Factories, laundries and schools need a refrigerated drinking fountain that hangs on the wall. People press a control and drink from an arc of cold water without a cup. The rooms reach 27 °C and the air carries lint, yet the cooler must run for a year without cleaning. Fitters must reach pipes and electrical parts while it hangs. Spilled water goes to the building's drain, and nothing may be sucked back from there.

| Need | Target or limit |
|---|---|
| Volume | 3,000 a year |
| Works cost | at most USD 600, tooling at most USD 100,000 |
| Cold water | 60 L/h at 10 °C from 27 °C supply |
| Cold reserve after a rest | 1.5 L |
| Stream | rises at least 100 mm, so that a cup fits under it; falls in the basin |
| Operating force | at most 22 N |
| Size overall | 480 wide, 800 high, 360 mm from the wall |
| Empty mass | at most 36 kg, for two fitters |
| Water supply | 3/8 in (9.525 mm) tube, 2 to 6 bar |
| Waste | 1-1/4 in (31.75 mm) slip-joint trap |
| Electricity | 115 V, 60 Hz, earthed three-pin outlet, at most 5 A |
| Wall fixing | 5/16 in bolts |
| Leaning load | 500 N at the middle of the front edge |
| Knocks | 150 N on the outlet or its control |
| Drinking-water parts | at most 0.25% lead |

---

**What 60 litres an hour asks for**

Cooling 60 L/h by 17 K takes 60 × 4.19 × 17 / 3.6 = 1.19 kW. A 1/5 hp compressor draws 4.5 A and takes about 690 W from the water at 5 °C evaporating. The rest has to come from cold spill, which otherwise runs to waste.

I expect about 300 W from a precooler on the drain. A compressor for the remaining 890 W would draw about 890/690 × 4.5 = 5.8 A, over the limit. The 1/5 hp unit I keep here falls short. It must give way to an 890 W unit with a run capacitor, proved to fit the shelf and stay within 5 A; the condenser and capillary then need new sizes, and the tank's coils a check. The precooler has to be measured first: if it gives less than 300 W, the new unit falls short as well.

**Main choices**

| Question | Chosen | Rejected, and why |
|---|---|---|
| Removing condenser heat: about 1.1 kW now, 1.1 × 890/690 = 1.4 kW with the 890 W unit | Water: 1.6 L/min at 10 K rise, then 2.0 L/min | Fan: about 330 m³/h at 10 K rise, then 420 m³/h, drawn through louvres and fins that lint blocks |
| Cooling the store | Water coil inside the shell, refrigerant coil outside | Refrigerant coil alone: 0.06 m² of shell in still water passes only some 20 W/K |
| Placing the heavy units | Compressor on a shelf above the tank | Side by side: insulation (200 mm) and compressor (140 mm) leave about 130 mm for trap, pipes and a hand, even in a 480 mm cabinet |
| Cabinet | Painted steel panels on a galvanised frame | Stainless panels: dearer sheet where no water stands |

The shelf is 300 mm above the cabinet's lowest point. The tank fills the lower right. The lower left stays open for the plumber, with a 156 × 210 mm window in the base.

**Cold water from a small tank**

Supply water passes a strainer and a regulator, then 25 turns of 6.35 mm tube soldered round the drain. It next runs through 10.5 turns inside the tank wall and opens at the top of the store. A dip tube draws from the bottom. The tank holds about 2.1 L.

The regulator is set to 0.7 bar flowing, but I build the tank for 7 bar. The shell is 114.3 × 1.5 mm copper tube, with a hoop stress of 0.7 × 111.3 / (2 × 1.5) = 26 MPa. The 1.9 mm dished heads reach about 39 MPa, where annealed copper is usually allowed 41 MPa. Furnace brazing leaves copper soft, so the heads can't be much thinner.

Water that warms while shut in must be able to expand. The regulator therefore needs a built-in bypass to the supply.

**An arc that clears a cup and lands quietly**

A 5 mm nozzle at 1.8 L/min gives 1.53 m/s. Leaning 20° from upright, the jet rises (1.53 cos 20°)² / 2g = 105 mm. It lands about 170 mm away on a tapered ridge in the basin, which limits splash. A screw in the bubbler's nose trims the flow.

The valve is a spring-closed stem with a rubber ring. The ring seals on a 6 mm circle, so each bar adds 2.8 N to the spring's 4 N. This is why the regulator sits ahead of the tank. The button moves 3 mm and stops on the cap.

The bubbler screws onto a brass spud. Two flats on the spud sit in a 72 mm doubler under the thin top, so twisting doesn't reach the water tube.

**Waste that cannot come back**

The condenser's outlet ends 28 mm above a funnel, more than three times its 8 mm bore. The funnel feeds the drain tube, which ends as a plain 31.75 mm tailpiece for the trap.

**Hanging and opening it**

Two hooks, each 100 mm wide, carry the back plate, and two bolts hold the base to the wall. The front panel drops out from under the top's skirt after two screws. The side panels then come off without unhooking the cooler.

A steel box covers the thermostat, cord entry and earth screws. No water joint lies over it. The thermostat and overload are both in the live lead.

**Materials and processes at 3,000 a year**

| Pieces | Material | Process | What it asks of the shape |
|---|---|---|---|
| Top | 304, 0.91 mm | Draw, trim, pierce, polish | Sloped basin walls, round edges, holes after drawing |
| Panels | DC01, 0.91 mm | Cut, fold, powder coat | One 2 mm bend radius |
| Frame, shelf, base, box | Galvanised steel, 1.52 mm | Cut, fold; frame spot-welded | Flat laps, corner reliefs |
| Hanger | Galvanised steel, 3 mm | Cut, fold | Straight bends |
| Bubbler body | Phosphor bronze | Investment cast, mill, chrome | Draft, bores from few sides |
| Button | Zinc | Die cast, drill, tap, chrome | Draft along the stroke |
| Spud, nozzle | C260 brass | Turn; mill the spud's flats, chrome the nozzle | Thread relief on the spud |
| Cap, outside the water seal | C360 brass | Turn, mill, chrome | Flutes open at the end |
| Stem | 304 | Turn, mill the slot | Everything above the valve head passes a 5 mm guide |
| Tank | Copper | Saw, draw, wind, furnace braze | Lapped joints |
| Tubes and coils | Copper | Bend, wind, solder or braze | Sizes that slip into each other |
| Tank insulation | Polystyrene foam | Mould | Two like halves |

Folded panels need no press tools of their own, which leaves the tooling money for the drawn, cast and moulded pieces.

Bought parts include the compressor with relay and overload, thermostat, regulator, condenser water valve, drier, accumulator, strainer, seals and fasteners.

**Order of assembly**

1. Weld the frame. Braze, test and insulate the tank, lift it in from below and fit the base.
2. Mount the compressor and condenser, and join the refrigerant lines. The tank's tubes end 200 mm above its foam, away from the torch.
3. Fit the water valve, supply line, precooler, waste branch and riser.
4. Leak-test, evacuate and charge, then wrap the cold tubes.
5. Fit the cord and control box, then the side panels, top and bubbler.
6. Test, fit the front panel and hang the cooler.

**Check against the brief**

| Target | Verdict |
|---|---|
| 60 L/h | Missed by calculation: (690 + 300) W gives 50 L/h. The precooler's share is uncertain; a rating test must settle it |
| 1.5 L reserve | To be tested; the tank holds about 2.1 L |
| Stream | 105 mm at the set flow, but under 100 mm below 1.76 L/min. Trim each unit; test across the supply range |
| 22 N | Missed in one case. About 18 N at the tab's tip is expected in normal use. If shut-in water has warmed to line pressure, the first press may take about 37 N there at 4 bar, and more at 6. A small expansion vessel after the regulator must take up the 7 mL or so by which 2.1 L swells from 10 to 27 °C, and stay below 1.6 bar in doing so: the 18 N is for 1 bar, and each further bar adds (37 − 18)/3 = 6.3 N. The vessel's charge and its place in the line have still to be worked out |
| Size | Met: 439 wide over the side screws' heads, 726 high with the bubbler, 324 mm from the wall |
| Mass | Estimated at 32.9 kg as modelled; to be weighed with the larger compressor and the other changes, which may add 3.1 kg at most |
| 6 bar supply | Tank sized for 7 bar; to be pressure-tested |
| Pipe sizes, wall bolts | Met: 9.525 and 31.75 mm tubes, 9 mm wide slots |
| Electricity | Voltage and earthed plug met. The present compressor is rated 4.5 A; the 890 W unit is still to be tested against the 5 A limit |
| 500 N lean | To be proof-tested before release, on a corner too. Weight and tilt together would bend hooks of 1.9 mm sheet to about 150 MPa, and a lean on a corner could double that, too much for this steel. The hanger is therefore 3 mm thick: 150 × (1.9/3)² = 60 MPa, or 120 MPa at a corner, where DX51D yields from about 140 MPa; 8.4 mm remains behind the back plate for bolt heads and washers of about 7.5 mm |
| 150 N knocks | Loaded at their tips, the bubbler's guard and the button's tab see about 60 MPa each, and the spud's relief 47 MPa. All three stay below yield: about 130 MPa for the guard's cast bronze, 200 MPa for the tab's zinc and 75 MPa for the spud's brass, even if soft; the thin top is to be tested |
| Lead | Low-lead alloys specified; certification to be tested |
| A year in lint | Met by layout on the air side: no fan, air filter or air-cooled fins. Not shown for the inlet strainer: its screen must be sized to pass a year's water, cooling water included, without clogging |
| Access while hung | Met: front and side panels come off |
| Nothing sucked back | Met by layout: the nozzle's mouth is about 41 mm above the deck, and the condenser's outlet 28 mm above its funnel |
| Cost at 3,000 a year | Not costed, so neither USD 600 a piece nor USD 100,000 for tooling is shown; both sums must be worked out before release, with the larger compressor, vessel and cut-out included. Painted panels, shared folding tools and plain copper tube serve it |

One trade-off remains. The condenser uses water whenever the compressor runs. There is also no high-pressure cut-out, so if the cooling water fails, only the overload stops the compressor. One must be added to break the live lead; its setting has to be worked out from the circuit's weakest part.

The model that follows doesn't have the 890 W unit, the expansion vessel or the cut-out yet, and all three hold up its release. They are to be tested by a run with the cooling water shut off, a first press at 6 bar after a warm rest, and a rating of the output.

design.py (build123d, millimetres) builds the pieces and their assembly, and ends with product, the parts list, where each made piece names the folder of its shop programs. Its other words: bodies: what moves as one, the first standing still; joins: how the copies of a body hold; joints: a tree, each at 0 in the pose drawn; stops: copies that meet at the end of a range; springs: their two ends; cables: drawn only; order: each copy with the way it comes from, and how far; show: about six seconds of the product at work; stands: false if it is held, hung or bolted down; mounted: what a wall, door or bench holds; in_place: wound, tied or threaded where it sits; carries: the load of its use; yearly: how many are made in a year; spec: the ratings, loads, sizes and flows of such a product. Part 1 of 2:

FILE: design.py
"""Wall-hung drinking fountain with a water-cooled refrigeration system."""
import math
from collections import namedtuple
from functools import cache

from build123d import *


UP, DOWN, BACK, RIGHT = Vector(0, 0, 1), Vector(0, 0, -1), Vector(0, 1, 0), Vector(1, 0, 0)
ON, UNDER = (Align.CENTER, Align.CENTER, Align.MIN), (Align.CENTER, Align.CENTER, Align.MAX)


def tan(degrees):
    return math.tan(math.radians(degrees))


def at(point, axis=UP):
    return Plane(point, z_dir=axis).location


# Top
WIDTH, DEPTH, DECK, SKIRT = 432, 318, 639, 51
TOP_T, CORNER_R, EDGE_R = 0.91, 6.5, 5
RIM_H, RIM_FLAT, RIM_FOOT, RIM_END = 19, 16, 48, 42  # raised rear rim
BASIN_X, BASIN_FRONT, BASIN_REAR, BASIN_R, BASIN_DRAFT = 192, -138, 46, 36, 30
DRAIN, SEAT_R, FALL = Vector(-134, -24, DECK - 24), 38, 2  # the floor falls to the drain from all sides
DOME_R, DOME_FLAT, DOME_H, DOME_SLOTS = 23, 8, 6, 10
SLOT_FROM, SLOT_TO, SLOT_W = 12, 23, 3.5  # strainer slots
SPUD, SPUD_HOLE, AIM = Vector(161, -85, DECK), 22, 20  # the bubbler aims AIM behind the -x direction
PAD, PAD_R = Vector(158, -96), 54
RIDGE_ROOT, RIDGE_TIP = Vector(140, -78, DECK - 34), Vector(-58, 0, DECK - 31)  # axis of the anti-splash ridge
COVER, COVER_HOLE, COVER_PAD_H = Vector(-104, 78, DECK), 22, 5

# Cabinet; the front leans back toward the bottom
PANEL_T, FRAME_T, HANGER_T, BEND_R = 0.91, 1.52, 3, 2
SIDE, REAR, FRONT, LEAN = 214.5, 156, -114, 4
BOTTOM = 3.5  # the screw heads under the cabinet reach z = 0
STILE, SEAM = 15, 1.5  # the side panels show beside the front panel
SIDE_TOP, FRONT_H = DECK - 34, 616  # under the skirt
RECESS, LIP, RETURN, FOOT_FROM = 10, 22, 22, -98  # flanges of the panels
FRAME_X, FRAME_REAR, FRAME_TOP = SIDE - PANEL_T, REAR - PANEL_T, DECK - TOP_T
BASE_LOW, BASE_TOP = BOTTOM + PANEL_T, BOTTOM + PANEL_T + FRAME_T
POST, BORDER, FLANGE = 49, 34, 24  # frame flanges and window borders
SHELF, SHELF_FRONT, SHELF_REAR = 300, -118, 150
WALL, HOOK_X, HOOK_Z, HOOK_W, HOOK_RISE, HOOK_REACH = 165, 130, 552, 100, 20, 15  # hanger, with 8 of room for the heads of its bolts
SLOPE = Plane((0, FRONT, BOTTOM), x_dir=RIGHT, z_dir=(0, -1, -tan(LEAN)))  # outer face of the front

# No. 8 sheet metal screws
CLEAR, PILOT, M4_CLEAR = 5.4, 3.3, 4.5  # CLEAR takes up the scatter of the welded frame
TOP_SCREWS = [at((s * WIDTH / 2, -96, DECK - 42), s * RIGHT) for s in (-1, 1)]
LIP_SCREWS = [SLOPE.location * Pos(s * 189, up, PANEL_T - RECESS) for s in (-1, 1) for up in (50, 560)]
SIDE_SCREWS = [at((s * 200, 85, BOTTOM), DOWN) for s in (-1, 1)]  # reached from below, so that the side panels come off a hung cooler
BASE_SCREWS = [at((s * 200, y, BASE_LOW), DOWN) for s in (-1, 1) for y in (-60, 120)]
FRONT_SCREWS = [at((s * 120, -98, BOTTOM), DOWN) for s in (-1, 1)]

# Bubbler, from its underside on the spud's axis; the nose points to -x
NOSE, HEEL, NOSE_W, HEEL_W, NOSE_H, BODY_H, NOSE_SLOPE = -54, 24, 30, 38, 29, 45, 25
JET = 20  # the nozzle's lean from upright, which lands the stream on the ridge
BODY_R, BODY_DRAFT, STOCK = 5, 3, 1.5
GUARD = [(34, -27, 6, 8), (52, -26.5, 3.5, 8), (68, -27.5, 3.2, 12), (77, -29.5, 3, 10.5), (81.5, -31, 2.2, 6), (83, -31.5, 1, 2)]  # z, x, half thickness, half width
NOZZLE_X, NOZZLE_D, NOZZLE_H = -43, 12, 5
NOZZLE_SEAT = Location((NOZZLE_X, 0, NOSE_H + (NOZZLE_X - NOSE) * tan(NOSE_SLOPE) - 1), (0, -JET, 0))
CAP_D, CAP_H, FLUTES, FLUTE_D, FLUTE_PCD = 36, 14, 10, 6.35, 39
BUTTON_T, TAB_L, TAB_W, TAB_DROP, STROKE = 4, 38, 20, 9, 3
PIPE, PIPE_PITCH, PIPE_DRILL, PIPE_DEEP = 16.66, 1.337, 15.08, 13  # G3/8 pipe thread
CAP_THREAD, CAP_PITCH, CAP_SPIGOT, CAP_BORE, CAP_FLOOR = 20, 1.5, 9, 12.2, 3
CAP_TAP, CAP_HOLE = 10.5, 13  # depths in the body
RELIEF, STEM_HOLE = 2.5, 6.5
SEAT_Z, PASSAGE, PASSAGE_Z, PASSAGE_TAP = 16, 5, 20, 20  # valve seat and water ways
GUIDE, THROAT, THROAT_TOP = 5, 5.5, 24  # the wider throat lets the stem seal pass the cross hole
SPIGOT_D, NOZZLE_SPIGOT, SPIGOT_L, JET_DEEP = 8, 8.05, 5, 14.5  # the nozzle is knurled and pressed in
CHAMBER_D, CHAMBER_DEEP = 7.8, 8.2  # calms the water under the nozzle
POPPET_D, POPPET_T, LAND_D, SEAL_Z, STEM_L, SLOT_WIDE, SLOT_DEEP = 9.4, 2.4, 4.95, 18, 41, 1.2, 1  # stem
STEM_THREAD, STEM_PITCH, STEM_THREAD_L = 5, 0.5, 12  # screwed into the button until the stroke is right, with thread lock
SEAT_RING, RING_GAP, STEM_SEAL = (3.6, 2.4), 2.1, (3, 1.2)  # O-rings, bore and cord; the seat ring is 50 Shore
BOSS_L, SLEEVE_D, SLEEVE_L, BUTTON_TAP, BUTTON_HOLE = 10, 8, 19, 12, 17  # under the button; the long sleeve spares the stem from bending
LUG_D, LUG_L = 5.6, 7  # runs in a flute of the cap, so that the tab can't swing round
STEM_Z = SEAT_Z - RING_GAP - POPPET_T
BUTTON_Z = BODY_H + CAP_H + STROKE
SPRING_Z = BODY_H - CAP_SPIGOT + CAP_FLOOR
# The flow regulator shuts at 1 bar on the poppet: 8 N opens the valve on its axis, 18 N at the tip of the tab
SPRING_D, SPRING_WIRE, SPRING_COILS, SPRING_L, SPRING_FREE = 10.4, 0.8, 6, BUTTON_Z - BOSS_L - SPRING_Z, 19  # 4 N as fitted
GASKET_D, GASKET_T, GASKET_GAP, WASHER_T = 31.5, 4, 3.3, 1  # the pair is squeezed 10 to 26% within the turn that aims the bubbler
DOUBLER_D, DOUBLER_T = 72, 2.66  # spreads a knock or twist on the bubbler over the thin top
KEY_D, KEY_FLATS, KEY_H, KEY_PLAY = 21, 17, 6, 0.3  # the spud's two flats sit in the doubler, so that no torque reaches the riser
SPUD_L, SPUD_FLANGE, SPUD_BOSS, SPUD_BOSS_D, SPUD_SOCKET, SPUD_BORE = 21, 3, 12, 14, 9.6, 8
POCKET_D, POCKET_DEEP = 12, 6  # room in the spud for the open poppet
SPUD_Z = FRAME_TOP - DOUBLER_T - GASKET_GAP
BUBBLER = Location(SPUD + UP * (WASHER_T + GASKET_GAP), (0, 0, -AIM))

# Drain and precooler; the tailpiece is 1-1/4 in tube for a slip joint trap
WASTE_D, WASTE_WALL, WASTE_END = 31.75, 0.9, 125
SPILL_END, AIR_GAP, FUNNEL_D, FUNNEL_H = 282, 28, 37, 42  # the condenser's water falls freely into a funnel, so that waste can't be sucked back
BRANCH_D, BRANCH_Z, FUNNEL_Z = 12.7, 170, SPILL_END - AIR_GAP - FUNNEL_H  # leads from the funnel into the tailpiece
WASTE_GASKET_T, WASTE_GAP = 5, 3.4  # closed-cell sponge, squeezed 32% when the drain post seats
MOUTH_D, MOUTH_H, MOUTH_HOLE, MOUTH_T = 74, 16, WASTE_D + 0.15, 0.91  # the spill runs over the tube's rim and down its wall
MOUTH_Z = DRAIN.Z - TOP_T - WASTE_GAP - MOUTH_H
BRIDGE_L, BRIDGE_W, BRIDGE_T, BRIDGE_Z = 37, 9.525, 6.35, MOUTH_Z + MOUTH_T
DRAIN_POST_D, DRAIN_POST_L = 7.938, DRAIN.Z + DOME_H - TOP_T - BRIDGE_Z - BRIDGE_T  # the drain screw clamps the strainer on it

# Copper tubes: each size slips into the next for brazing
DISCHARGE_D, GAS_D, EVAPORATOR_D, WATER_D, PORT_D, TUBE_WALL = 4.763, 6.35, 7.938, 9.525, 11.112, 0.75
PRECOOLER_D, INLET_D = GAS_D, EVAPORATOR_D
CAPILLARY_D, CAPILLARY_BORE = 2.2, 1.1  # 1.8 m of it passes 4.7 g/s at 13 bar, which is what the compressor pumps
SOCKET, FILM = 10, 0.05  # depth of a brazed joint; solder between a coil and what it lies on

# Cooling tank, all copper, 2.1 litres. The water runs through a coil on the inside of the shell, against the evaporator on the outside (80 W/K), before it is stored.
# At 5 C evaporating the compressor takes 690 W from it, and the precooler 300 W from the supply: 50 L/h from 27 to 10 C
TANK, TANK_D, TANK_WALL, TANK_LOW, TANK_HIGH = Vector(86, 25), 114.3, 1.5, 50, 252
HEAD_T, HEAD_H, HEAD_LAP, CROWN_R, KNUCKLE_R = 1.9, 30, 8, 130, 12
HEAD_PLAY = 0.1  # a side, in the bore of drawn tube; braze fills the lap
INNER_R, INNER_LAP = (TANK_D - WATER_D) / 2 - TANK_WALL, 3  # the inner coil is twisted to go in, and springs out against the shell
PORT_Y, TAIL_Y = INNER_R - (WATER_D + PORT_D) / 2, 72  # well and dip tube are brazed along the inner coil
PORT_TOP = 500  # the tubes end 200 above the foam, which keeps the torch's heat from it
WELL_D, WELL_L, WELL_BORE, WELL_DEEP, BULB_D = PORT_D, 86, 6.8, 80, 6.4  # the bulb feels the inner coil, and stops the compressor before that freezes
PLUG_THREAD, DRAIN_BOSS_D, DRAIN_BOSS_L, BOSS_SPIGOT_D, BOSS_SPIGOT_L = 13.157, 22.225, 14, 17.4, 3  # R1/4 drain plug
FOAM_D, FOAM_BORE, FOAM_H, FOAM_PLUG_D, FOAM_PLUG_H = 200, 154, SHELF - FRAME_T - BASE_TOP, 24, 10
HEAD_HIGH, HEAD_LOW = Pos(TANK + UP * (TANK_HIGH - HEAD_LAP)), Location(TANK + UP * (TANK_LOW + HEAD_LAP), (180, 0, 0))
WELL_TOP, DRAIN_BOSS_Z = TANK_HIGH - HEAD_LAP + HEAD_H, TANK_LOW + HEAD_LAP - HEAD_H + 0.3
OUTLET, WELL = TANK - BACK * PORT_Y, TANK + BACK * PORT_Y
LIQUID_TAIL, SUCTION_TAIL = TANK - BACK * TAIL_Y, TANK + BACK * TAIL_Y
DIP_L, VENT_D, VENT_Z = PORT_TOP - TANK_LOW - 5, 1.5, TANK_HIGH + 12  # the vent bleeds air from under the head
BUSH_L, BUSH_COLLAR, BUSH_HOLE = 7, 3, CAPILLARY_D + 0.1  # takes the capillary into the evaporator
ACCUMULATOR_D, ACCUMULATOR_L = 25.4, 110  # holds back liquid, which the warm capillary wound on it boils off
WRAP_T = 9  # on all cold tubes: the skin stays above 21 C in a room of 27 C

# Units on the shelf
COMPRESSOR, MOUNT_H, FOOT_T, FENCE_Z = Vector(-22, 38), 14, 3, 74
FOOT_Z, FEET = SHELF + MOUNT_H, [Vector(x, y) for x in (-51, 51) for y in (-82.5, 82.5)]
DISCHARGE, SUCTION, PROCESS, STUB_TOP = Vector(62, 5), Vector(-110, 97), Vector(62, 70), 460  # compressor stubs
CONDENSER, CONDENSER_TURNS, CONDENSER_PITCH = Vector(155, 30, 420), 13, 10
WATER_R, GAS_PLAY, GAS_LAP = 38, 0.15, 4  # the gas coil slides into the water coil, short end first and turn beside turn; both are dipped in solder
GAS_R = WATER_R - (WATER_D + GAS_D) / 2 - GAS_PLAY
GAS_EXIT, WATER_EXIT = 135, 90  # degrees past their last full turn
GAS_RISE, WATER_RISE = [(CONDENSER_TURNS + angle / 360) * CONDENSER_PITCH for angle in (GAS_EXIT, WATER_EXIT)]
CLIP_SCREW = Pos(CONDENSER.X, CONDENSER.Y + WATER_R + 18, SHELF + FRAME_T)
VALVE, VALVE_L = Vector(120, -95, CONDENSER.Z), 70
DRIER, DRIER_L = Vector(CONDENSER.X - 32, CONDENSER.Y - GAS_R, 325), 70
TEE, TEE_ARM = Vector(-150, VALVE.Y, 370), 18
INLET_L, STRAINER_L, REGULATOR_L = 100, 56, 64
STRAINER_Z, REGULATOR_Z = TEE.Z - TEE_ARM - INLET_L + 2 * SOCKET - STRAINER_L, TEE.Z + TEE_ARM + INLET_L - 2 * SOCKET
SPILL = Vector(DRAIN.X, CONDENSER.Y + WATER_R)  # the condenser's water passes the shelf here

# The control box covers the cold control, the cord's entry and the earth screws; no water joint lies over it
BOX_LEFT, BOX_RIGHT, BOX_REAR, BOX_TOP = -88, 48, -70, 346
CONTROL, CORD = Vector(18, SHELF_FRONT, 323), Vector(-42, -98)
EARTHS = [Vector(-74, -105), Vector(-74, -85)]  # one for the cord, one for the compressor
LEAD_HOLE, BULB_HOLE = Vector(COMPRESSOR.X, BOX_REAR, CONTROL.Z), Vector(CONTROL.X + 8, BOX_REAR, CONTROL.Z)
BOX_SCREWS = [at((x, SHELF_FRONT - FRAME_T, SHELF - 15), -BACK) for x in (BOX_LEFT + 20, BOX_RIGHT - 20)]
VALVE_SCREWS, CONTROL_SCREWS = [[at((unit.X + s * 14, SHELF_FRONT - FRAME_T, unit.Z), -BACK) for s in (-1, 1)] for unit in (VALVE, CONTROL)]
PLUG = Location((-80, 90, 13.5), (90, 0, 0))

# Routes of the bent tubes
Tube = namedtuple("Tube", "d wall radius route")
Coil = namedtuple("Coil", "centre radius turns")  # wound anticlockwise and upward between its neighbours in a route


def z(point, height):
    return Vector(point.X, point.Y, height)


JOINT_Z, ACCUMULATOR_Z, SPUD_END = PORT_TOP - SOCKET, PORT_TOP - ACCUMULATOR_L, SPUD_Z - SPUD_FLANGE - SPUD_BOSS
PRECOOLER_LOW, PRECOOLER_HIGH, RISER_Z, SUCTION_Z, FEED_X = 322, 584, 560, 535, -100
DOWNLEG, DOWNLEG_TOP = Vector(-190, -62), 565  # takes the supply to the foot of the precooler
EVAPORATOR_LOW, EVAPORATOR_HIGH = 64, 238  # the coils on the shell are twisted until they lie tight on it, and then joined
CAPILLARY_LOW, CAPILLARY_ON, CAPILLARY_OFF, CAPILLARY_HIGH, LANE_X = 310, 415, 475, 525, 106
LOOP, LOOP_R, LOOP_Z = Vector(-10, 15), 32, 520  # two turns in the discharge line let the compressor shake on its grommets
PRECOOLER_R, CAPILLARY_R = (WASTE_D + PRECOOLER_D) / 2 + FILM, (ACCUMULATOR_D + CAPILLARY_D) / 2 + FILM
GAS_WAY, GAS_END = BACK.rotate(Axis.Z, GAS_EXIT), CONDENSER + Vector(GAS_R, GAS_LAP, GAS_RISE).rotate(Axis.Z, GAS_EXIT)
PRECOOLER = Tube(PRECOOLER_D, TUBE_WALL, 20, [z(TEE, REGULATOR_Z + REGULATOR_L - SOCKET), z(TEE, DOWNLEG_TOP), z(DOWNLEG, DOWNLEG_TOP), z(DOWNLEG, PRECOOLER_LOW),
                                              Coil(DRAIN, PRECOOLER_R, 24), z(TANK, PRECOOLER_HIGH), z(TANK, JOINT_Z)])
TANK_INLET = Tube(INLET_D, TUBE_WALL, 17, [z(TANK, PORT_TOP), z(TANK, EVAPORATOR_LOW), TANK + (INNER_R, -40, EVAPORATOR_LOW), TANK + (INNER_R, 0, EVAPORATOR_LOW)])
INNER_COIL = Tube(WATER_D, TUBE_WALL, INNER_R, [TANK + (INNER_R, -INNER_LAP, EVAPORATOR_LOW), Coil(TANK, INNER_R, 10), TANK + (-INNER_R, -INNER_LAP, EVAPORATOR_HIGH)])  # opens into the tank's top
RISER = Tube(WATER_D, TUBE_WALL, 20, [z(OUTLET, JOINT_Z), z(OUTLET, RISER_Z), z(SPUD, RISER_Z), z(SPUD, SPUD_END + SOCKET)])
FEED = Tube(WATER_D, TUBE_WALL, 20, [TEE + RIGHT * (TEE_ARM - SOCKET), Vector(FEED_X, TEE.Y, TEE.Z), Vector(FEED_X + 20, VALVE.Y, VALVE.Z), VALVE - RIGHT * (VALVE_L / 2 - SOCKET)])
WATER_COIL = Tube(WATER_D, TUBE_WALL, 32, [VALVE + RIGHT * (VALVE_L / 2 - SOCKET), Vector(CONDENSER.X + WATER_R, VALVE.Y, VALVE.Z), Coil(CONDENSER, WATER_R, CONDENSER_TURNS),
                                           z(SPILL, CONDENSER.Z + WATER_RISE), z(SPILL, SPILL_END)])
BRANCH = Tube(BRANCH_D, WASTE_WALL, 32, [z(SPILL, FUNNEL_Z + SOCKET), z(SPILL, BRANCH_Z), z(DRAIN, BRANCH_Z) + BACK * (WASTE_D / 2 - 3)])
DISCHARGE_LINE = Tube(DISCHARGE_D, TUBE_WALL, 16, [z(DISCHARGE, STUB_TOP - SOCKET), z(DISCHARGE, LOOP_Z), Coil(LOOP, LOOP_R, 2), GAS_END + GAS_WAY * 55, GAS_END - GAS_WAY * GAS_LAP])
GAS_COIL = Tube(GAS_D, TUBE_WALL, 20, [DRIER + UP * (DRIER_L - SOCKET), z(DRIER, CONDENSER.Z - CONDENSER_PITCH / 4), Coil(CONDENSER, GAS_R, CONDENSER_TURNS), GAS_END])
CAPILLARY = Tube(CAPILLARY_D, (CAPILLARY_D - CAPILLARY_BORE) / 2, 10, [
    DRIER + UP * SOCKET, z(DRIER, CAPILLARY_LOW), *[SUCTION_TAIL + (34, CAPILLARY_R, height) for height in (CAPILLARY_LOW, CAPILLARY_ON)],
    Coil(SUCTION_TAIL, CAPILLARY_R, 15), SUCTION_TAIL + (34, -CAPILLARY_R, CAPILLARY_OFF), Vector(LANE_X, 55, CAPILLARY_OFF), Vector(LANE_X, -25, CAPILLARY_HIGH),
    z(LIQUID_TAIL, CAPILLARY_HIGH), z(LIQUID_TAIL, JOINT_Z - 4)])
EVAPORATOR = Tube(EVAPORATOR_D, TUBE_WALL, 24, [z(LIQUID_TAIL, PORT_TOP), z(LIQUID_TAIL, EVAPORATOR_LOW), Coil(TANK, (TANK_D + EVAPORATOR_D) / 2 + FILM, 12),
                                                z(SUCTION_TAIL, EVAPORATOR_HIGH), z(SUCTION_TAIL, ACCUMULATOR_Z + SOCKET)])
SUCTION_LINE = Tube(WATER_D, TUBE_WALL, 20, [z(SUCTION_TAIL, JOINT_Z), z(SUCTION_TAIL, SUCTION_Z), z(SUCTION, SUCTION_Z), z(SUCTION, STUB_TOP - SOCKET)])


# Features that many pieces share

def turned(*profile):
    """A piece revolved from (radius, z) points."""
    with BuildPart() as part:
        with BuildSketch(Plane.XZ):
            Polygon(*profile, align=None)
        revolve()
    return part.part


def ring(outside, bore, height):
    return turned((bore / 2, 0), (outside / 2, 0), (outside / 2, height), (bore / 2, height))


def drill(d, depth, *places):
    """Flat-bottomed holes, down from each place."""
    with Locations(*places):
        Cylinder(d / 2, depth, align=UNDER, mode=Mode.SUBTRACT)


def pierce(d, *places):
    with Locations(*places):
        Cylinder(d / 2, 12, mode=Mode.SUBTRACT)


def creases(part):
    """The edges that are still sharp."""
    faces = {}
    for face in part.faces():
        for edge in face.edges():
            faces.setdefault(edge, []).append(face)
    return ShapeList(e for e, f in faces.items() if len(f) == 2 and f[0].normal_at(e @ 0.5).get_angle(f[1].normal_at(e @ 0.5)) > 5)


def flange(web, a, b, t, *legs):
    """A flange on the edge a to b of a sheet that lies on the plane web, with its metal to the left.
    Each leg is (angle, length along the sheet's middle); a positive angle folds up."""
    a, b = web.from_local_coords(a), web.from_local_coords(b)
    radius, heading = BEND_R + t / 2, 0
    corners = [Vector(-1, t / 2), Vector(radius * tan(abs(legs[0][0]) / 2), t / 2)]
    for angle, length in legs:
        heading += angle
        corners.append(corners[-1] + Vector(length, 0).rotate(Axis.Z, heading))
    with BuildPart() as part:
        with BuildSketch(Plane(a, x_dir=(b - a).cross(web.z_dir), z_dir=a - b)):
            with BuildLine():
                FilletPolyline(*corners, radius=radius)
            trace(line_width=t)
        extrude(amount=-(b - a).length)
    return part.part


def split_at_coil(route):
    for k, item in enumerate(route):
        if isinstance(item, Coil):
            return route[:k], item, route[k + 1:]
    return route, None, []

def winding(before, coil, after):
    """Where a tube runs onto a coil and off it, and the angle that is wound between."""
    centre, ends = z(coil.centre, 0), []
    for point, side in ((before, 1), (after, -1)):
        reach = z(point, 0) - centre
        ends.append(math.degrees(math.atan2(reach.Y, reach.X) + side * math.acos(coil.radius / reach.length)))
    angle = 360 * coil.turns + (ends[1] - ends[0]) % 360
    steps = 12 * coil.turns
    points = [z(centre, before.Z + (after.Z - before.Z) * k / steps) + Vector(coil.radius, 0).rotate(Axis.Z, ends[0] + angle * k / steps) for k in range(steps + 1)]
    return points, angle


def bent(tube):
    """A tube swept along its route."""
    route = tube.route
    before, coil, after = split_at_coil(route)
    if coil:
        points, _ = winding(before[-1], coil, after[0])
        helix = Spline(*points, tangents=(points[0] - before[-1], after[0] - points[-1]), tangent_scalars=(1, 1)).edge()
        head, tail = [FilletPolyline(*run, radius=tube.radius) if run[2:] else Line(*run) for run in ([*before, points[0]], [points[-1], *after])]
        path = Wire([*head.edges(), *[helix.trim(k / coil.turns, (k + 1) / coil.turns) for k in range(coil.turns)], *tail.edges()])
    else:
        path = FilletPolyline(*route, radius=tube.radius).wire()
    with BuildSketch() as section:
        Circle(tube.d / 2)
        Circle(tube.d / 2 - tube.wall, mode=Mode.SUBTRACT)
    start, end = at(route[0], path % 0) * section.face(), at(route[-1], path % 1) * section.face()
    walls = [face for rim in start.wires() for face in Shell.sweep(rim, path).faces()]
    return Part([Solid(Shell([start, end, *walls]))])

# Top

def basin_form(under):
    """The hollow of the basin, at a depth under the sheet's face."""
    run, grow = RIDGE_ROOT - RIDGE_TIP, under * tan(BASIN_DRAFT)
    with BuildPart() as basin:
        with BuildSketch(Plane.XY.offset(DECK - under)) as plan:
            with Locations((0, (BASIN_FRONT + BASIN_REAR) / 2)):
                RectangleRounded(2 * (BASIN_X + grow), BASIN_REAR - BASIN_FRONT + 2 * grow, BASIN_R + grow)
            with Locations(PAD):
                Circle(PAD_R - grow, mode=Mode.SUBTRACT)
            fillet([v for v in plan.vertices() if abs((Vector(v) - PAD).length - PAD_R + grow) < 0.01 and (v.X > BASIN_X - 0.1 or v.Y < BASIN_FRONT + 0.1)], 18 + grow)
        extrude(amount=DRAIN.Z - DECK - 2, taper=BASIN_DRAFT)
        with BuildSketch(Plane(DRAIN - UP * under, x_dir=-RIGHT, z_dir=BACK)):  # floor
            Polygon((0, 0), (SEAT_R, 0), (SEAT_R + WIDTH, WIDTH * tan(FALL)), (SEAT_R + WIDTH, -30), (0, -30), align=None)
        revolve(axis=Axis(DRAIN, UP), mode=Mode.SUBTRACT)
        with BuildSketch(Plane(RIDGE_TIP, x_dir=run, z_dir=run.cross(DOWN))):  # ridge
            with BuildLine():
                flank = Line((run.length, 27 - under), (0, 13 - under))
                way = flank % 1
                tip = JernArc(flank @ 1, way, (13 - under) / -way.X, math.degrees(math.atan2(-way.X, -way.Y)))
                Polyline(tip @ 1, (run.length, 0), flank @ 0)
            make_face()
        revolve(axis=Axis(RIDGE_TIP, run), mode=Mode.SUBTRACT)
        walls = [e for f in basin.faces() if f.bounding_box().max.Z > DECK - 2 for e in f.edges()]
        fillet([e for e in creases(basin.part) if e not in walls], 8 + under)
        fillet([e for e in creases(basin.part) if e.center().Z < DECK - 2], EDGE_R + under)
    return basin.part


@cache
def top_form(under):
    """The top as a solid, at a depth under the sheet's face."""
    w, deck, hem, eave = WIDTH / 2 - under, DECK - under, DECK - SKIRT - under, DECK + 3 - 0.6 * under
    with BuildPart() as form:
        with BuildSketch(Plane.XZ) as front:  # the rim's ends slope down to the sides
            Polygon((-w, hem), (w, hem), (w, eave), (w - 2 * RIM_END, eave + 2 * RIM_H), (2 * RIM_END - w, eave + 2 * RIM_H), (-w, eave), align=None)
            fillet(front.vertices().group_by(Axis.Y)[1], 12 - under)
        extrude(amount=DEPTH / 2 - under, both=True)
        fillet([e for f in form.faces().filter_by(Axis.Y) for e in f.edges() if hem + 1 < e.center().Z < eave + 2 * RIM_H - 1], CORNER_R - under)
        with BuildSketch(Plane.YZ) as side:  # deck and rim
            foot = DEPTH / 2 - RIM_FOOT + 0.3 * under
            Polygon((-DEPTH, deck), (foot, deck), (foot + RIM_FOOT - RIM_FLAT, deck + RIM_H), (DEPTH, deck + RIM_H), (DEPTH, deck + 60), (-DEPTH, deck + 60), align=None)
            fillet(side.vertices().group_by(Axis.X)[1], 15 + under)
            fillet(side.vertices().group_by(Axis.X)[-2], 15 - under)
        extrude(amount=WIDTH, both=True, mode=Mode.SUBTRACT)
        add(basin_form(under), mode=Mode.SUBTRACT)
        with BuildSketch(Plane(COVER - UP * under)):  # pad for a glass filler
            RectangleRounded(62 - 0.6 * under, 50 - 0.6 * under, 14 - 0.3 * under)
        extrude(amount=COVER_PAD_H, taper=55)
        fillet([e for e in creases(form.part) if e.center().Z > deck - 1], EDGE_R - under)
        with Locations(DRAIN - UP * under):  # strainer
            Cone(DOME_R - 0.2 * under, DOME_FLAT - 0.2 * under, DOME_H, align=ON)
        fillet([e for e in creases(form.part) if e.center().Z > hem + 1], EDGE_R)
    return form.part


def make_top():
    with BuildPart() as top:
        add(top_form(0))
        add(top_form(TOP_T), mode=Mode.SUBTRACT)
        with BuildSketch(Plane(DRAIN)):
            with PolarLocations((SLOT_FROM + SLOT_TO) / 2, DOME_SLOTS):
                SlotCenterToCenter(SLOT_TO - SLOT_FROM, SLOT_W)
            Circle(M4_CLEAR / 2)
        extrude(amount=2 * DOME_H, both=True, mode=Mode.SUBTRACT)
        pierce(SPUD_HOLE, SPUD)
        pierce(COVER_HOLE, COVER + UP * COVER_PAD_H)
        pierce(CLEAR, *TOP_SCREWS)
    return top.part


# Cabinet and frame, all from one datum under the middle of the cabinet

def front_y(height, behind=0):
    return FRONT - (height - BOTTOM) * tan(LEAN) + behind / math.cos(math.radians(LEAN))


def make_left_panel():
    web, back = Plane.YZ.offset(-SIDE), BEND_R + PANEL_T
    low, rear = BOTTOM + back, REAR - back
    a, b, c, d, e = (FOOT_FROM, low), (rear, low), (rear, SIDE_TOP), (front_y(SIDE_TOP, back), SIDE_TOP), (front_y(BOTTOM, back), BOTTOM)
    with BuildPart() as panel:
        with BuildSketch(web):
            Polygon(a, b, c, d, e, (FOOT_FROM - 1, BOTTOM), (FOOT_FROM - 1, low + 0.5), (FOOT_FROM, low + 0.5), align=None)
        extrude(amount=PANEL_T)
        add(flange(web, a, (rear - 1, low), PANEL_T, (90, FLANGE)))
        add(flange(web, (rear, low + 1), c, PANEL_T, (90, RETURN)))
        add(flange(web, d, e, PANEL_T, (90, STILE - PANEL_T), (90, RECESS - PANEL_T), (-90, LIP)))
        pierce(CLEAR, *TOP_SCREWS, *LIP_SCREWS, *SIDE_SCREWS)
        pierce(10, *BASE_SCREWS)  # clears their heads
    return panel.part


def make_right_panel():
    return mirror(make_left_panel(), Plane.YZ)


def make_front_panel():
    web = Plane(SLOPE.origin, x_dir=-RIGHT, z_dir=-SLOPE.z_dir)
    half, low = SIDE - STILE - SEAM - BEND_R - PANEL_T, (BEND_R + PANEL_T) * tan(45 - LEAN / 2)
    with BuildPart() as panel:
        with BuildSketch(web):
            Polygon((-half, low), (half, low), (half, FRONT_H), (-half, FRONT_H), align=None)
        extrude(amount=PANEL_T)
        edge = RECESS - 1.5 * PANEL_T - 0.2  # the folded edges lie on the side panels' lips
        add(flange(web, (half, low), (half, FRONT_H), PANEL_T, (90, edge)))
        add(flange(web, (-half, FRONT_H), (-half, low), PANEL_T, (90, edge)))
        add(flange(web, (-170, low), (170, low), PANEL_T, (90 - LEAN, FLANGE)))
        pierce(CLEAR, *FRONT_SCREWS)
    return panel.part


def make_left_frame():
    web, back = Plane.YZ.offset(-FRAME_X), BEND_R + FRAME_T
    low, high, rear = BASE_TOP + back, FRAME_TOP - back, FRAME_REAR - back
    a, b, c, d = (front_y(low, RECESS + back), low), (rear, low), (rear, high), (front_y(high, RECESS + back), high)
    with BuildPart() as frame:
        with BuildSketch(web):
            Polygon(a, b, c, d, align=None)
            for z0, z1 in ((low + BORDER, SHELF - BORDER), (SHELF + BORDER / 2, high - 2 * BORDER)):  # windows
                with BuildSketch(mode=Mode.SUBTRACT) as window:
                    Polygon((front_y(z0, RECESS + BORDER), z0), (rear - BORDER, z0), (rear - BORDER, z1), (front_y(z1, RECESS + BORDER), z1), align=None)
                    fillet(window.vertices(), 20)
        extrude(amount=FRAME_T)
        for start, end, length in ((a, b, FLANGE), (b, c, FLANGE), (c, d, 14), (d, a, POST)):
            relief = (Vector(end) - Vector(start)).normalized() * 2
            add(flange(web, Vector(start) + relief, Vector(end) - relief, FRAME_T, (90, length)))
        pierce(PILOT, *TOP_SCREWS, *LIP_SCREWS, *SIDE_SCREWS, *BASE_SCREWS)
    return frame.part


def make_right_frame():
    return mirror(make_left_frame(), Plane.YZ)


def make_shelf():
    web, back = Plane.XY.offset(SHELF - FRAME_T), BEND_R + FRAME_T
    x, y0, y1 = FRAME_X - FRAME_T - back, SHELF_FRONT + back, SHELF_REAR - back
    corners = [Vector(-x, y0), Vector(x, y0), Vector(x, y1), Vector(-x, y1)]
    with BuildPart() as shelf:
        with BuildSketch(web):
            Polygon(*corners, align=None)
        extrude(amount=FRAME_T)
        for start, end in zip(corners, corners[1:] + corners[:1]):
            relief = (end - start).normalized() * 2
            add(flange(web, start + relief, end - relief, FRAME_T, (-90, FLANGE)))
        with BuildSketch(web):
            for d, places in ((16, (LIQUID_TAIL, OUTLET, TANK)), (ACCUMULATOR_D + 4, (SUCTION_TAIL,)), (14, (TEE, SPILL, WELL)), (40, (DRAIN,)),
                              (6, [COMPRESSOR + foot for foot in FEET]), (5.4, EARTHS), (PILOT, (CLIP_SCREW.position,))):
                with Locations(*[z(place, 0) for place in places]):
                    Circle(d / 2)
        extrude(amount=FRAME_T, mode=Mode.SUBTRACT)
        with BuildSketch(Plane(z(CORD, SHELF))):  # two flats keep the strain relief from turning
            Circle(7)
            Rectangle(14, 12.6, mode=Mode.INTERSECT)
        extrude(amount=-FRAME_T, mode=Mode.SUBTRACT)
        pierce(PILOT, *BOX_SCREWS)
    return shelf.part


def make_back_plate():
    web, half, low, high = Plane.XZ.offset(FRAME_T - FRAME_REAR), FRAME_X - 5, HOOK_Z - 50, FRAME_TOP - 12
    with BuildPart() as plate:
        with BuildSketch(web):
            Polygon((-half, low), (half, low), (half, high), (-half, high), align=None)
            with Locations((0, HOOK_Z - HOOK_RISE / 2 - 3)), GridLocations(2 * HOOK_X, 0, 2, 1):  # the hooks enter here
                RectangleRounded(HOOK_W + 8, HOOK_RISE + 6, 2, mode=Mode.SUBTRACT)
            with Locations((0, HOOK_Z + 35)), GridLocations(HOOK_X, 0, 3, 1):
                Circle(10, mode=Mode.SUBTRACT)
        extrude(amount=FRAME_T)
        add(flange(web, (half - 14, high), (14 - half, high), FRAME_T, (90, 14)))
    return plate.part


def make_front_rail():
    web = Plane(SLOPE.origin, x_dir=-RIGHT, z_dir=-SLOPE.z_dir).offset(RECESS + FRAME_T)
    half, low, high = FRAME_X - 5, FRONT_H - 34, FRONT_H - 4
    with BuildPart() as rail:
        with BuildSketch(web):
            Polygon((-half, low), (half, low), (half, high), (-half, high), align=None)
        extrude(amount=FRAME_T)
        add(flange(web, (14 - half, low), (half - 14, low), FRAME_T, (90, 12)))
    return rail.part


def make_base():
    web, back = Plane.XY.offset(BASE_LOW), BEND_R + FRAME_T
    x, tongue, front, rear = FRAME_X - 2, 160, FRONT + 4 + back, WALL - back
    with BuildPart() as base:
        with BuildSketch(web):
            Polygon((-tongue, front), (tongue, front), (tongue, rear), (-tongue, rear), align=None)
            with Locations((0, 26)):
                RectangleRounded(2 * x, 250, 4)
            with Locations((-102, 26)):  # the plumber's window
                RectangleRounded(156, 210, 25, mode=Mode.SUBTRACT)
            with Locations(TANK):  # a foam plug shuts the way to the drain plug
                Circle(FOAM_PLUG_D / 2 - 0.5, mode=Mode.SUBTRACT)
        extrude(amount=FRAME_T)
        add(flange(web, (-tongue, front), (tongue, front), FRAME_T, (90, FLANGE)))
        add(flange(web, (tongue, rear), (-tongue, rear), FRAME_T, (90, 2 * FLANGE)))
        with BuildSketch(Plane.XZ.offset(-WALL)):  # for 5/16 in wall bolts, both beside the tank where a socket reaches them
            with Locations((-HOOK_X, BASE_TOP + 28), (-40, BASE_TOP + 28)):
                SlotOverall(20, 9, rotation=90)
        extrude(amount=FRAME_T, mode=Mode.SUBTRACT)
        pierce(CLEAR, *BASE_SCREWS, *SIDE_SCREWS)
        pierce(PILOT, *FRONT_SCREWS)
    return base.part


def make_hanger():
    web, high = Plane.XZ.offset(-WALL), HOOK_Z - HANGER_T - BEND_R
    with BuildPart() as hanger:
        with BuildSketch(web):
            with Locations((0, high - 38)):
                RectangleRounded(380, 76, 4)
                with GridLocations(344, 38, 2, 2):  # for 5/16 in wall bolts
                    SlotOverall(20, 9, rotation=90, mode=Mode.SUBTRACT)
                with GridLocations(60, 38, 3, 2):
                    Circle(4.5, mode=Mode.SUBTRACT)
        extrude(amount=HANGER_T)
        for x in (-HOOK_X, HOOK_X):
            add(flange(web, (x + HOOK_W / 2, high), (x - HOOK_W / 2, high), HANGER_T, (90, HOOK_REACH), (-90, HOOK_RISE)))
    return hanger.part


def make_valve_bracket():
    web = Plane.XZ.offset(-SHELF_FRONT)
    x0, x1, low, high = VALVE.X - 30, VALVE.X + 30, SHELF - FLANGE, VALVE.Z + 18
    with BuildPart() as bracket:
        with BuildSketch(web):
            Polygon((x0, low), (x1, low), (x1, high), (x0, high), align=None)
            with Locations((VALVE.X, VALVE.Z - 65)):  # a ratchet key reaches the valve's setting spindle here
                RectangleRounded(40, 44, 6, mode=Mode.SUBTRACT)
        extrude(amount=FRAME_T)
        add(flange(web, (x1, low), (x1, high), FRAME_T, (90, 10)))
        add(flange(web, (x0, high), (x0, low), FRAME_T, (90, 10)))
        pierce(M4_CLEAR, *VALVE_SCREWS)
    return bracket.part


def make_control_box():
    web, back, wall = Plane.XY.offset(BOX_TOP - FRAME_T), BEND_R + FRAME_T, BOX_TOP - FRAME_T / 2 - SHELF
    x0, x1, y0, y1 = BOX_LEFT + back, BOX_RIGHT - back, SHELF_FRONT + BEND_R, BOX_REAR - back
    corners = [Vector(x0, y0), Vector(x1, y0), Vector(x1, y1), Vector(x0, y1)]
    with BuildPart() as box:
        with BuildSketch(web):
            Polygon(*corners, align=None)
        extrude(amount=FRAME_T)
        for start, end, length in zip(corners, corners[1:] + corners[:1], (wall + FLANGE, wall, wall, wall)):  # the front laps the shelf's flange
            relief = (end - start).normalized()
            add(flange(web, start + relief, end - relief, FRAME_T, (-90, length)))
        pierce(CLEAR, *BOX_SCREWS)
        pierce(M4_CLEAR, *CONTROL_SCREWS)
        pierce(8, at(CONTROL, BACK))
        pierce(14, at(LEAD_HOLE, BACK), at(BULB_HOLE, BACK))
    return box.part


def make_condenser_clip():
    web = Plane((0, SPILL.Y + WATER_D / 2 + FILM, 0), x_dir=-RIGHT, z_dir=BACK)
    x, low, high = -CONDENSER.X, SHELF + BEND_R + FRAME_T, CONDENSER.Z + WATER_RISE + 4
    with BuildPart() as clip:
        with BuildSketch(web):
            with Locations((x, (low + high) / 2)):
                Rectangle(30, high - low)
        extrude(amount=FRAME_T)
        add(flange(web, (x - 15, low), (x + 15, low), FRAME_T, (90, 21)))
        pierce(CLEAR, CLIP_SCREW)
    return clip.part


# Bubbler

@cache
def bubbler_casting():
    shoulder = NOSE + (BODY_H + STOCK - NOSE_H) / tan(NOSE_SLOPE)
    with BuildPart() as casting:
        with BuildSketch(Plane.XZ) as side:
            Polygon((NOSE, -2 * STOCK), (HEEL, -2 * STOCK), (HEEL, BODY_H + STOCK), (shoulder, BODY_H + STOCK), (NOSE, NOSE_H), align=None)
            fillet(side.vertices().filter_by(lambda v: v.Y > 0), BODY_R + 2)
        extrude(amount=HEEL_W / 2 + 1, taper=BODY_DRAFT)
        with BuildSketch(Plane.XY.offset(-10)):  # it narrows toward the nose
            Polygon((NOSE - 1, 0), (NOSE - 1, -NOSE_W / 2), (HEEL + 1, -HEEL_W / 2 - 1), (HEEL + 1, 0), align=None)
        extrude(amount=2 * BODY_H, mode=Mode.INTERSECT)
        fillet(casting.faces().sort_by(Axis.Y)[0].edges().filter_by(lambda e: e.center().Z > 1), BODY_R)
        mirror(about=Plane.XZ)
        for height, x, thick, wide in GUARD:
            with BuildSketch(Plane((x, 0, height))):
                Ellipse(thick, wide)
        loft()
        fillet([e for e in creases(casting.part) if NOSE_H < e.center().Z < BODY_H + 5 and abs(e.center().X - GUARD[0][1]) < 10], 2)
    return casting.part


def make_bubbler_body():
    top, bottom, nose = Pos(0, 0, BODY_H), at((0, 0, 0), DOWN), at((NOSE - 1, 0, PASSAGE_Z), -RIGHT)
    with BuildPart() as body:
        add(bubbler_casting())
        split(bisect_by=Plane.XY)
        drill(CAP_D + 1, 5, top * Pos(0, 0, 5))  # seat of the cap
        drill(CAP_THREAD, CAP_TAP, top)
        drill(CAP_THREAD - CAP_PITCH, CAP_HOLE, top)
        drill(GUIDE, BODY_H, top)
        add(turned((0, 0), (THROAT / 2, 0), (THROAT / 2, THROAT_TOP), (0, THROAT_TOP + THROAT / 2 * tan(31))), mode=Mode.SUBTRACT)
        drill(PIPE, PIPE_DEEP, bottom)
        drill(PIPE_DRILL, SEAT_Z, bottom)  # its floor is the valve seat
        drill(PASSAGE, 1 - NOSE, nose)
        drill(6, 1 + PASSAGE_TAP, nose)  # M6 for the stream screw
        drill(NOZZLE_D + 0.5, 5, NOZZLE_SEAT * Pos(0, 0, 5))
        drill(SPIGOT_D, SPIGOT_L + 0.5, NOZZLE_SEAT)
        drill(CHAMBER_D, CHAMBER_DEEP, NOZZLE_SEAT)
        drill(PASSAGE, JET_DEEP, NOZZLE_SEAT)
    return body.part


def make_cap():
    r, screw = CAP_D / 2, CAP_THREAD / 2
    with BuildPart() as cap:
        add(turned((0, -CAP_SPIGOT), (screw - 1, -CAP_SPIGOT), (screw, 1 - CAP_SPIGOT), (screw, -RELIEF), (screw - 1.1, -RELIEF), (screw - 1.1, 0), (r - 0.5, 0), (r, 0.5),
                   (r, CAP_H - 1), (r - 1, CAP_H), (0, CAP_H)))
        drill(CAP_BORE, CAP_H + CAP_SPIGOT - CAP_FLOOR, (0, 0, CAP_H))
        drill(STEM_HOLE, CAP_H + CAP_SPIGOT, (0, 0, CAP_H))
        with PolarLocations(FLUTE_PCD / 2, FLUTES):
            Cylinder(FLUTE_D / 2, CAP_H, align=ON, mode=Mode.SUBTRACT)
    return cap.part


def button_underside(rise=0):
    """The button's side view below a level: flat over the cap, then curving down as the thumb tab."""
    with BuildSketch() as side:
        with BuildLine():
            flat = Line((-2 * TAB_L, rise), (CAP_D / 2, rise))
            curve = JernArc(flat @ 1, (1, 0), (TAB_L - CAP_D / 2) ** 2 / (2 * TAB_DROP) + TAB_DROP / 2 + rise, -60)
            Polyline(curve @ 1, (2 * TAB_L, (curve @ 1).Y), (2 * TAB_L, -40), (-2 * TAB_L, -40), flat @ 0)
        make_face()
        with Locations((0, 1.5 - TAB_DROP)):  # blunts the tip
            Rectangle(4 * TAB_L, 30, align=(Align.CENTER, Align.MAX))
    return extrude(Plane.XZ * side.sketch, amount=TAB_L * 2, both=True, mode=Mode.PRIVATE)

def button_casting():
    with BuildPart() as button:
        with BuildSketch(Plane.XY.offset(-TAB_DROP - 1)) as plan:
            Circle(CAP_D / 2 + 0.4)
            SlotCenterPoint(((TAB_L - TAB_W / 2) / 2, 0), (0, 0), TAB_W)
            fillet(plan.vertices().filter_by(lambda v: 10 < v.X < CAP_D / 2 and abs(v.Y) > 1), 8)
        extrude(amount=TAB_DROP + BUTTON_T + 2, taper=2)
        add(button_underside(BUTTON_T), mode=Mode.INTERSECT)
        fillet([e for e in creases(button.part) if e.center().Z > -TAB_DROP - 0.9 and e in [g for f in button.faces() if f.normal_at().Z > 0.3 for g in f.edges()]], 2)
        add(button_underside(), mode=Mode.SUBTRACT)
        Cone(CAP_BORE / 2 - 0.25, CAP_BORE / 2 - 0.12, BOSS_L, align=UNDER)
        Cone(SLEEVE_D / 2 - 0.2, SLEEVE_D / 2 + 0.2, SLEEVE_L, align=UNDER)
        with Locations((FLUTE_PCD / 2, 0, -LUG_L)):
            Cone(LUG_D / 2 - 0.15, LUG_D / 2, LUG_L + 1, align=ON)
    return button.part


def make_button():
    with BuildPart() as button:
        add(button_casting())
        drill(STEM_THREAD, BUTTON_TAP, at((0, 0, -SLEEVE_L), DOWN))
        drill(STEM_THREAD - STEM_PITCH, BUTTON_HOLE, at((0, 0, -SLEEVE_L), DOWN))
    return button.part


STEM_GROOVES = [(STEM_SEAL[0], SEAL_Z - 0.8, SEAL_Z + 0.8), (3, 6, 15), (SEAT_RING[0], POPPET_T, POPPET_T + 2.5)]  # d, from, to: seal, neck, seat ring

def make_stem():
    r, screw, run_out = LAND_D / 2, STEM_THREAD / 2, STEM_L - STEM_THREAD_L  # the thread is 6g, so its crests pass the guide
    with BuildPart() as stem:
        add(turned((0, 0), (POPPET_D / 2, 0), (POPPET_D / 2, POPPET_T), (r, POPPET_T), (r, run_out), (screw, run_out), (screw, STEM_L - 0.5), (screw - 0.5, STEM_L), (0, STEM_L)))
        for d, low, high in STEM_GROOVES:
            with Locations((0, 0, low)):
                add(ring(POPPET_D, d, high - low), mode=Mode.SUBTRACT)
        Box(2 * POPPET_D, SLOT_WIDE, SLOT_DEEP, align=ON, mode=Mode.SUBTRACT)  # for a screwdriver
    return stem.part


def make_spring():
    return ring(SPRING_D, SPRING_D - 2 * SPRING_WIRE, SPRING_L)


def make_nozzle():
    r, spigot = NOZZLE_D / 2, NOZZLE_SPIGOT / 2
    return turned((PASSAGE / 2, -SPIGOT_L), (spigot - 0.4, -SPIGOT_L), (spigot, 1 - SPIGOT_L), (spigot, 0), (r, 0), (r, NOZZLE_H - 2), (r - 2, NOZZLE_H), (PASSAGE / 2, NOZZLE_H))


def make_spud():
    r, boss, low = PIPE / 2, SPUD_BOSS_D / 2, -SPUD_FLANGE - SPUD_BOSS
    with BuildPart() as spud:
        add(turned((0, low), (boss - 0.5, low), (boss, low + 0.5), (boss, -SPUD_FLANGE), (GASKET_D / 2, -SPUD_FLANGE), (GASKET_D / 2, 0), (r - 1, 0),
                   (r - 1, KEY_H + RELIEF), (r, KEY_H + RELIEF), (r, SPUD_L - 1), (r - 1, SPUD_L), (0, SPUD_L)))
        with BuildSketch():
            Circle(KEY_D / 2)
            Rectangle(KEY_D + 1, KEY_FLATS, mode=Mode.INTERSECT)
        extrude(amount=KEY_H)
        drill(SPUD_BORE, SPUD_L - low, (0, 0, SPUD_L))
        drill(POCKET_D, POCKET_DEEP, (0, 0, SPUD_L))
        drill(SPUD_SOCKET, SOCKET, at((0, 0, low), DOWN))
    return spud.part


def make_bubbler_gasket():
    return ring(GASKET_D, 16.7, GASKET_T)


def make_spud_gasket():
    return ring(GASKET_D, KEY_D, GASKET_T)


def make_doubler():
    with BuildPart() as doubler:
        Cylinder(DOUBLER_D / 2, DOUBLER_T, align=ON)
        with BuildSketch():
            Circle(KEY_D / 2 + KEY_PLAY)
            Rectangle(KEY_D + 1, KEY_FLATS + KEY_PLAY, mode=Mode.INTERSECT)
        extrude(amount=DOUBLER_T, mode=Mode.SUBTRACT)
    return doubler.part


# Drain

def make_waste_gasket():
    return ring(MOUTH_D - 2, 52, WASTE_GASKET_T)


def mouth_line():
    """The middle of the drain mouth's wall, from its hole to its rim."""
    mid = MOUTH_T / 2
    return FilletPolyline((MOUTH_HOLE / 2, mid), (21.5, mid), (24.5, MOUTH_H - mid), (MOUTH_D / 2, MOUTH_H - mid), radius=2.4)


def make_drain_mouth():
    with BuildPart() as mouth:
        with BuildSketch(Plane.XZ):
            with BuildLine():
                mouth_line()
            trace(line_width=MOUTH_T)
        revolve()
    return mouth.part


def make_bridge():
    with BuildPart() as bridge:
        Box(BRIDGE_L, BRIDGE_W, BRIDGE_T, align=ON)
        drill(4, BRIDGE_T, (0, 0, BRIDGE_T))  # M4 for the drain screw
    return bridge.part


def make_drain_post():
    return ring(DRAIN_POST_D, M4_CLEAR, DRAIN_POST_L)


def make_drain_tube():
    with BuildPart() as tube:
        add(ring(WASTE_D, WASTE_D - 2 * WASTE_WALL, BRIDGE_Z - WASTE_END))
        drill(BRANCH_D + 0.1, WASTE_D / 2, at((0, WASTE_D / 2 + 1, BRANCH_Z - WASTE_END), BACK))
    return tube.part


# Tank

def make_tank_shell():
    return ring(TANK_D, TANK_D - 2 * TANK_WALL, TANK_HIGH - TANK_LOW)


def head_form(under, trim=0):
    """A dished head as a solid, at a depth under its face, with stock to trim off its rim."""
    with BuildPart() as form:
        with BuildSketch(Plane.XZ) as half:
            with Locations((0, HEAD_H - CROWN_R)):
                Circle(CROWN_R - under)
            with Locations((0, -under - trim)):
                Rectangle(TANK_D / 2 - TANK_WALL - HEAD_PLAY - under, 2 * HEAD_H, align=Align.MIN, mode=Mode.INTERSECT)
            fillet(half.vertices().group_by(Axis.X)[-1].sort_by(Axis.Y)[-1], KNUCKLE_R - under)
        revolve()
    return form.part


TOP_HEAD_HOLES = [(PORT_D + 0.1, -PORT_Y), (INLET_D + 0.1, 0), (WELL_D + 0.1, PORT_Y)]  # d, y
BOTTOM_HEAD_HOLES = [(BOSS_SPIGOT_D + 0.1, 0)]


def tank_head(holes):
    with BuildPart() as head:
        add(head_form(0))
        add(head_form(HEAD_T), mode=Mode.SUBTRACT)
        for d, y in holes:
            drill(d, HEAD_H, (0, y, HEAD_H + 1))
    return head.part


def make_top_head():
    return tank_head(TOP_HEAD_HOLES)


def make_bottom_head():
    return tank_head(BOTTOM_HEAD_HOLES)


def make_dip_tube():
    with BuildPart() as tube:
        add(ring(PORT_D, PORT_D - 2 * TUBE_WALL, DIP_L))
        drill(VENT_D, PORT_D / 2, at((0, PORT_D / 2 + 1, VENT_Z - PORT_TOP + DIP_L), BACK))
    return tube.part


def make_well():
    return turned((0, -WELL_L), (WELL_D / 2, -WELL_L), (WELL_D / 2, 0), (WELL_BORE / 2, 0), (WELL_BORE / 2, -WELL_DEEP), (0, -WELL_DEEP))


def make_drain_boss():
    return turned((PLUG_THREAD / 2, -DRAIN_BOSS_L), (DRAIN_BOSS_D / 2, -DRAIN_BOSS_L), (DRAIN_BOSS_D / 2, 0), (BOSS_SPIGOT_D / 2, 0), (BOSS_SPIGOT_D / 2, BOSS_SPIGOT_L),
                  (PLUG_THREAD / 2, BOSS_SPIGOT_L))


def make_capillary_bush():
    r, hole, collar = GAS_D / 2, BUSH_HOLE / 2, EVAPORATOR_D / 2
    return turned((hole, -BUSH_L), (r - 0.4, -BUSH_L), (r, 0.4 - BUSH_L), (r, 0), (collar, 0), (collar, BUSH_COLLAR), (hole, BUSH_COLLAR))


def foam_outside():
    with BuildPart() as drum:
        add(turned((0, 0), (FOAM_D / 2, 2), (FOAM_D / 2, FOAM_H - 2), (0, FOAM_H)))
        fillet(drum.edges().filter_by(GeomType.CIRCLE), 6)
    return drum.part


def make_insulation():
    """One of two like halves, from the foot of the tank's axis."""
    bore, low, high = FOAM_BORE / 2, TANK_LOW - BASE_TOP, TANK_HIGH - BASE_TOP
    with BuildPart() as foam:
        add(foam_outside())
        add(turned((0, low - 4), (bore, low), (bore, high), (0, high + 4)), mode=Mode.SUBTRACT)
        for place in (HEAD_HIGH, HEAD_LOW):
            with Locations(Pos(-TANK - UP * BASE_TOP) * place):
                add(head_form(0), mode=Mode.SUBTRACT)
        for d, y in ((EVAPORATOR_D, -TAIL_Y), (PORT_D, -PORT_Y), (INLET_D, 0), (WELL_D, PORT_Y), (EVAPORATOR_D, TAIL_Y)):
            drill(d + 0.6, FOAM_H - high + 1, (0, y, FOAM_H))
        drill(DRAIN_BOSS_D + 1, low, (0, 0, low))
        split(bisect_by=Plane.YZ)
    return foam.part


# Tubes, from the cabinet's datum

def make_precooler_coil():
    return bent(PRECOOLER)


def make_tank_inlet():
    return bent(TANK_INLET)


def make_inner_coil():
    return bent(INNER_COIL)


def make_waste_branch():
    return bent(BRANCH)


def make_discharge_line():
    return bent(DISCHARGE_LINE)


def make_evaporator():
    return bent(EVAPORATOR)


def make_capillary():
    return bent(CAPILLARY)


def make_condenser_gas_coil():
    return bent(GAS_COIL)


def make_condenser_water_coil():
    return bent(WATER_COIL)


def make_suction_line():
    return bent(SUCTION_LINE)


def make_riser():
    return bent(RISER)


def make_feed_tube():
    return bent(FEED)


def make_inlet_tube():
    return ring(WATER_D, WATER_D - 2 * TUBE_WALL, INLET_L)  # 3/8 in, for a compression fitting


# Bought parts

def make_compressor():
    with BuildPart() as compressor:
        with BuildSketch(Plane.XY.offset(FOOT_T - 1)):
            Ellipse(68, 90)
        extrude(amount=176)
        fillet(compressor.edges().filter_by(GeomType.ELLIPSE), 36)
        with BuildSketch(Plane.XY.offset(104)):  # the shell's weld
            Ellipse(70, 92)
        extrude(amount=5)
        with BuildSketch():
            for foot in FEET[:2]:
                SlotCenterPoint((0, 0), foot, 28)
            with Locations(*FEET):
                Circle(8, mode=Mode.SUBTRACT)
        extrude(amount=FOOT_T)
        with Locations((0, -80, FENCE_Z)):  # terminal fence
            Box(64, 24, 60)
        for stub, d in ((DISCHARGE, DISCHARGE_D), (SUCTION, WATER_D), (PROCESS, GAS_D)):
            mouth = z(stub - COMPRESSOR, STUB_TOP - FOOT_Z)
            with BuildLine() as path:
                FilletPolyline(mouth, mouth - UP * 28, z(mouth * 0.5, mouth.Z - 28), radius=12)
            with BuildSketch(Plane(mouth)):
                Circle(d / 2 + 0.9)
            sweep(path=path.wire())
            if stub is not PROCESS:  # that one is sealed after charging
                drill(d + 0.1, SOCKET, mouth)
    return compressor.part


def terminal_unit(width, height):
    with BuildPart() as unit:
        Box(width, height, 18, align=ON)
        fillet(unit.edges().filter_by(Axis.Z), 5)
        with Locations((0, -height / 2 - 4, 12)):  # 6.35 mm tab
            Box(6.35, 8, 0.8)
    return unit.part


def make_terminal_cover():
    with BuildPart() as cover:
        Box(64, 60, 28, align=ON)
        offset(amount=-2, openings=cover.faces().sort_by(Axis.Z)[0])
        with Locations((0, -29, 12)):  # way in for the leads
            Box(40, 4, 8, mode=Mode.SUBTRACT)
    return cover.part
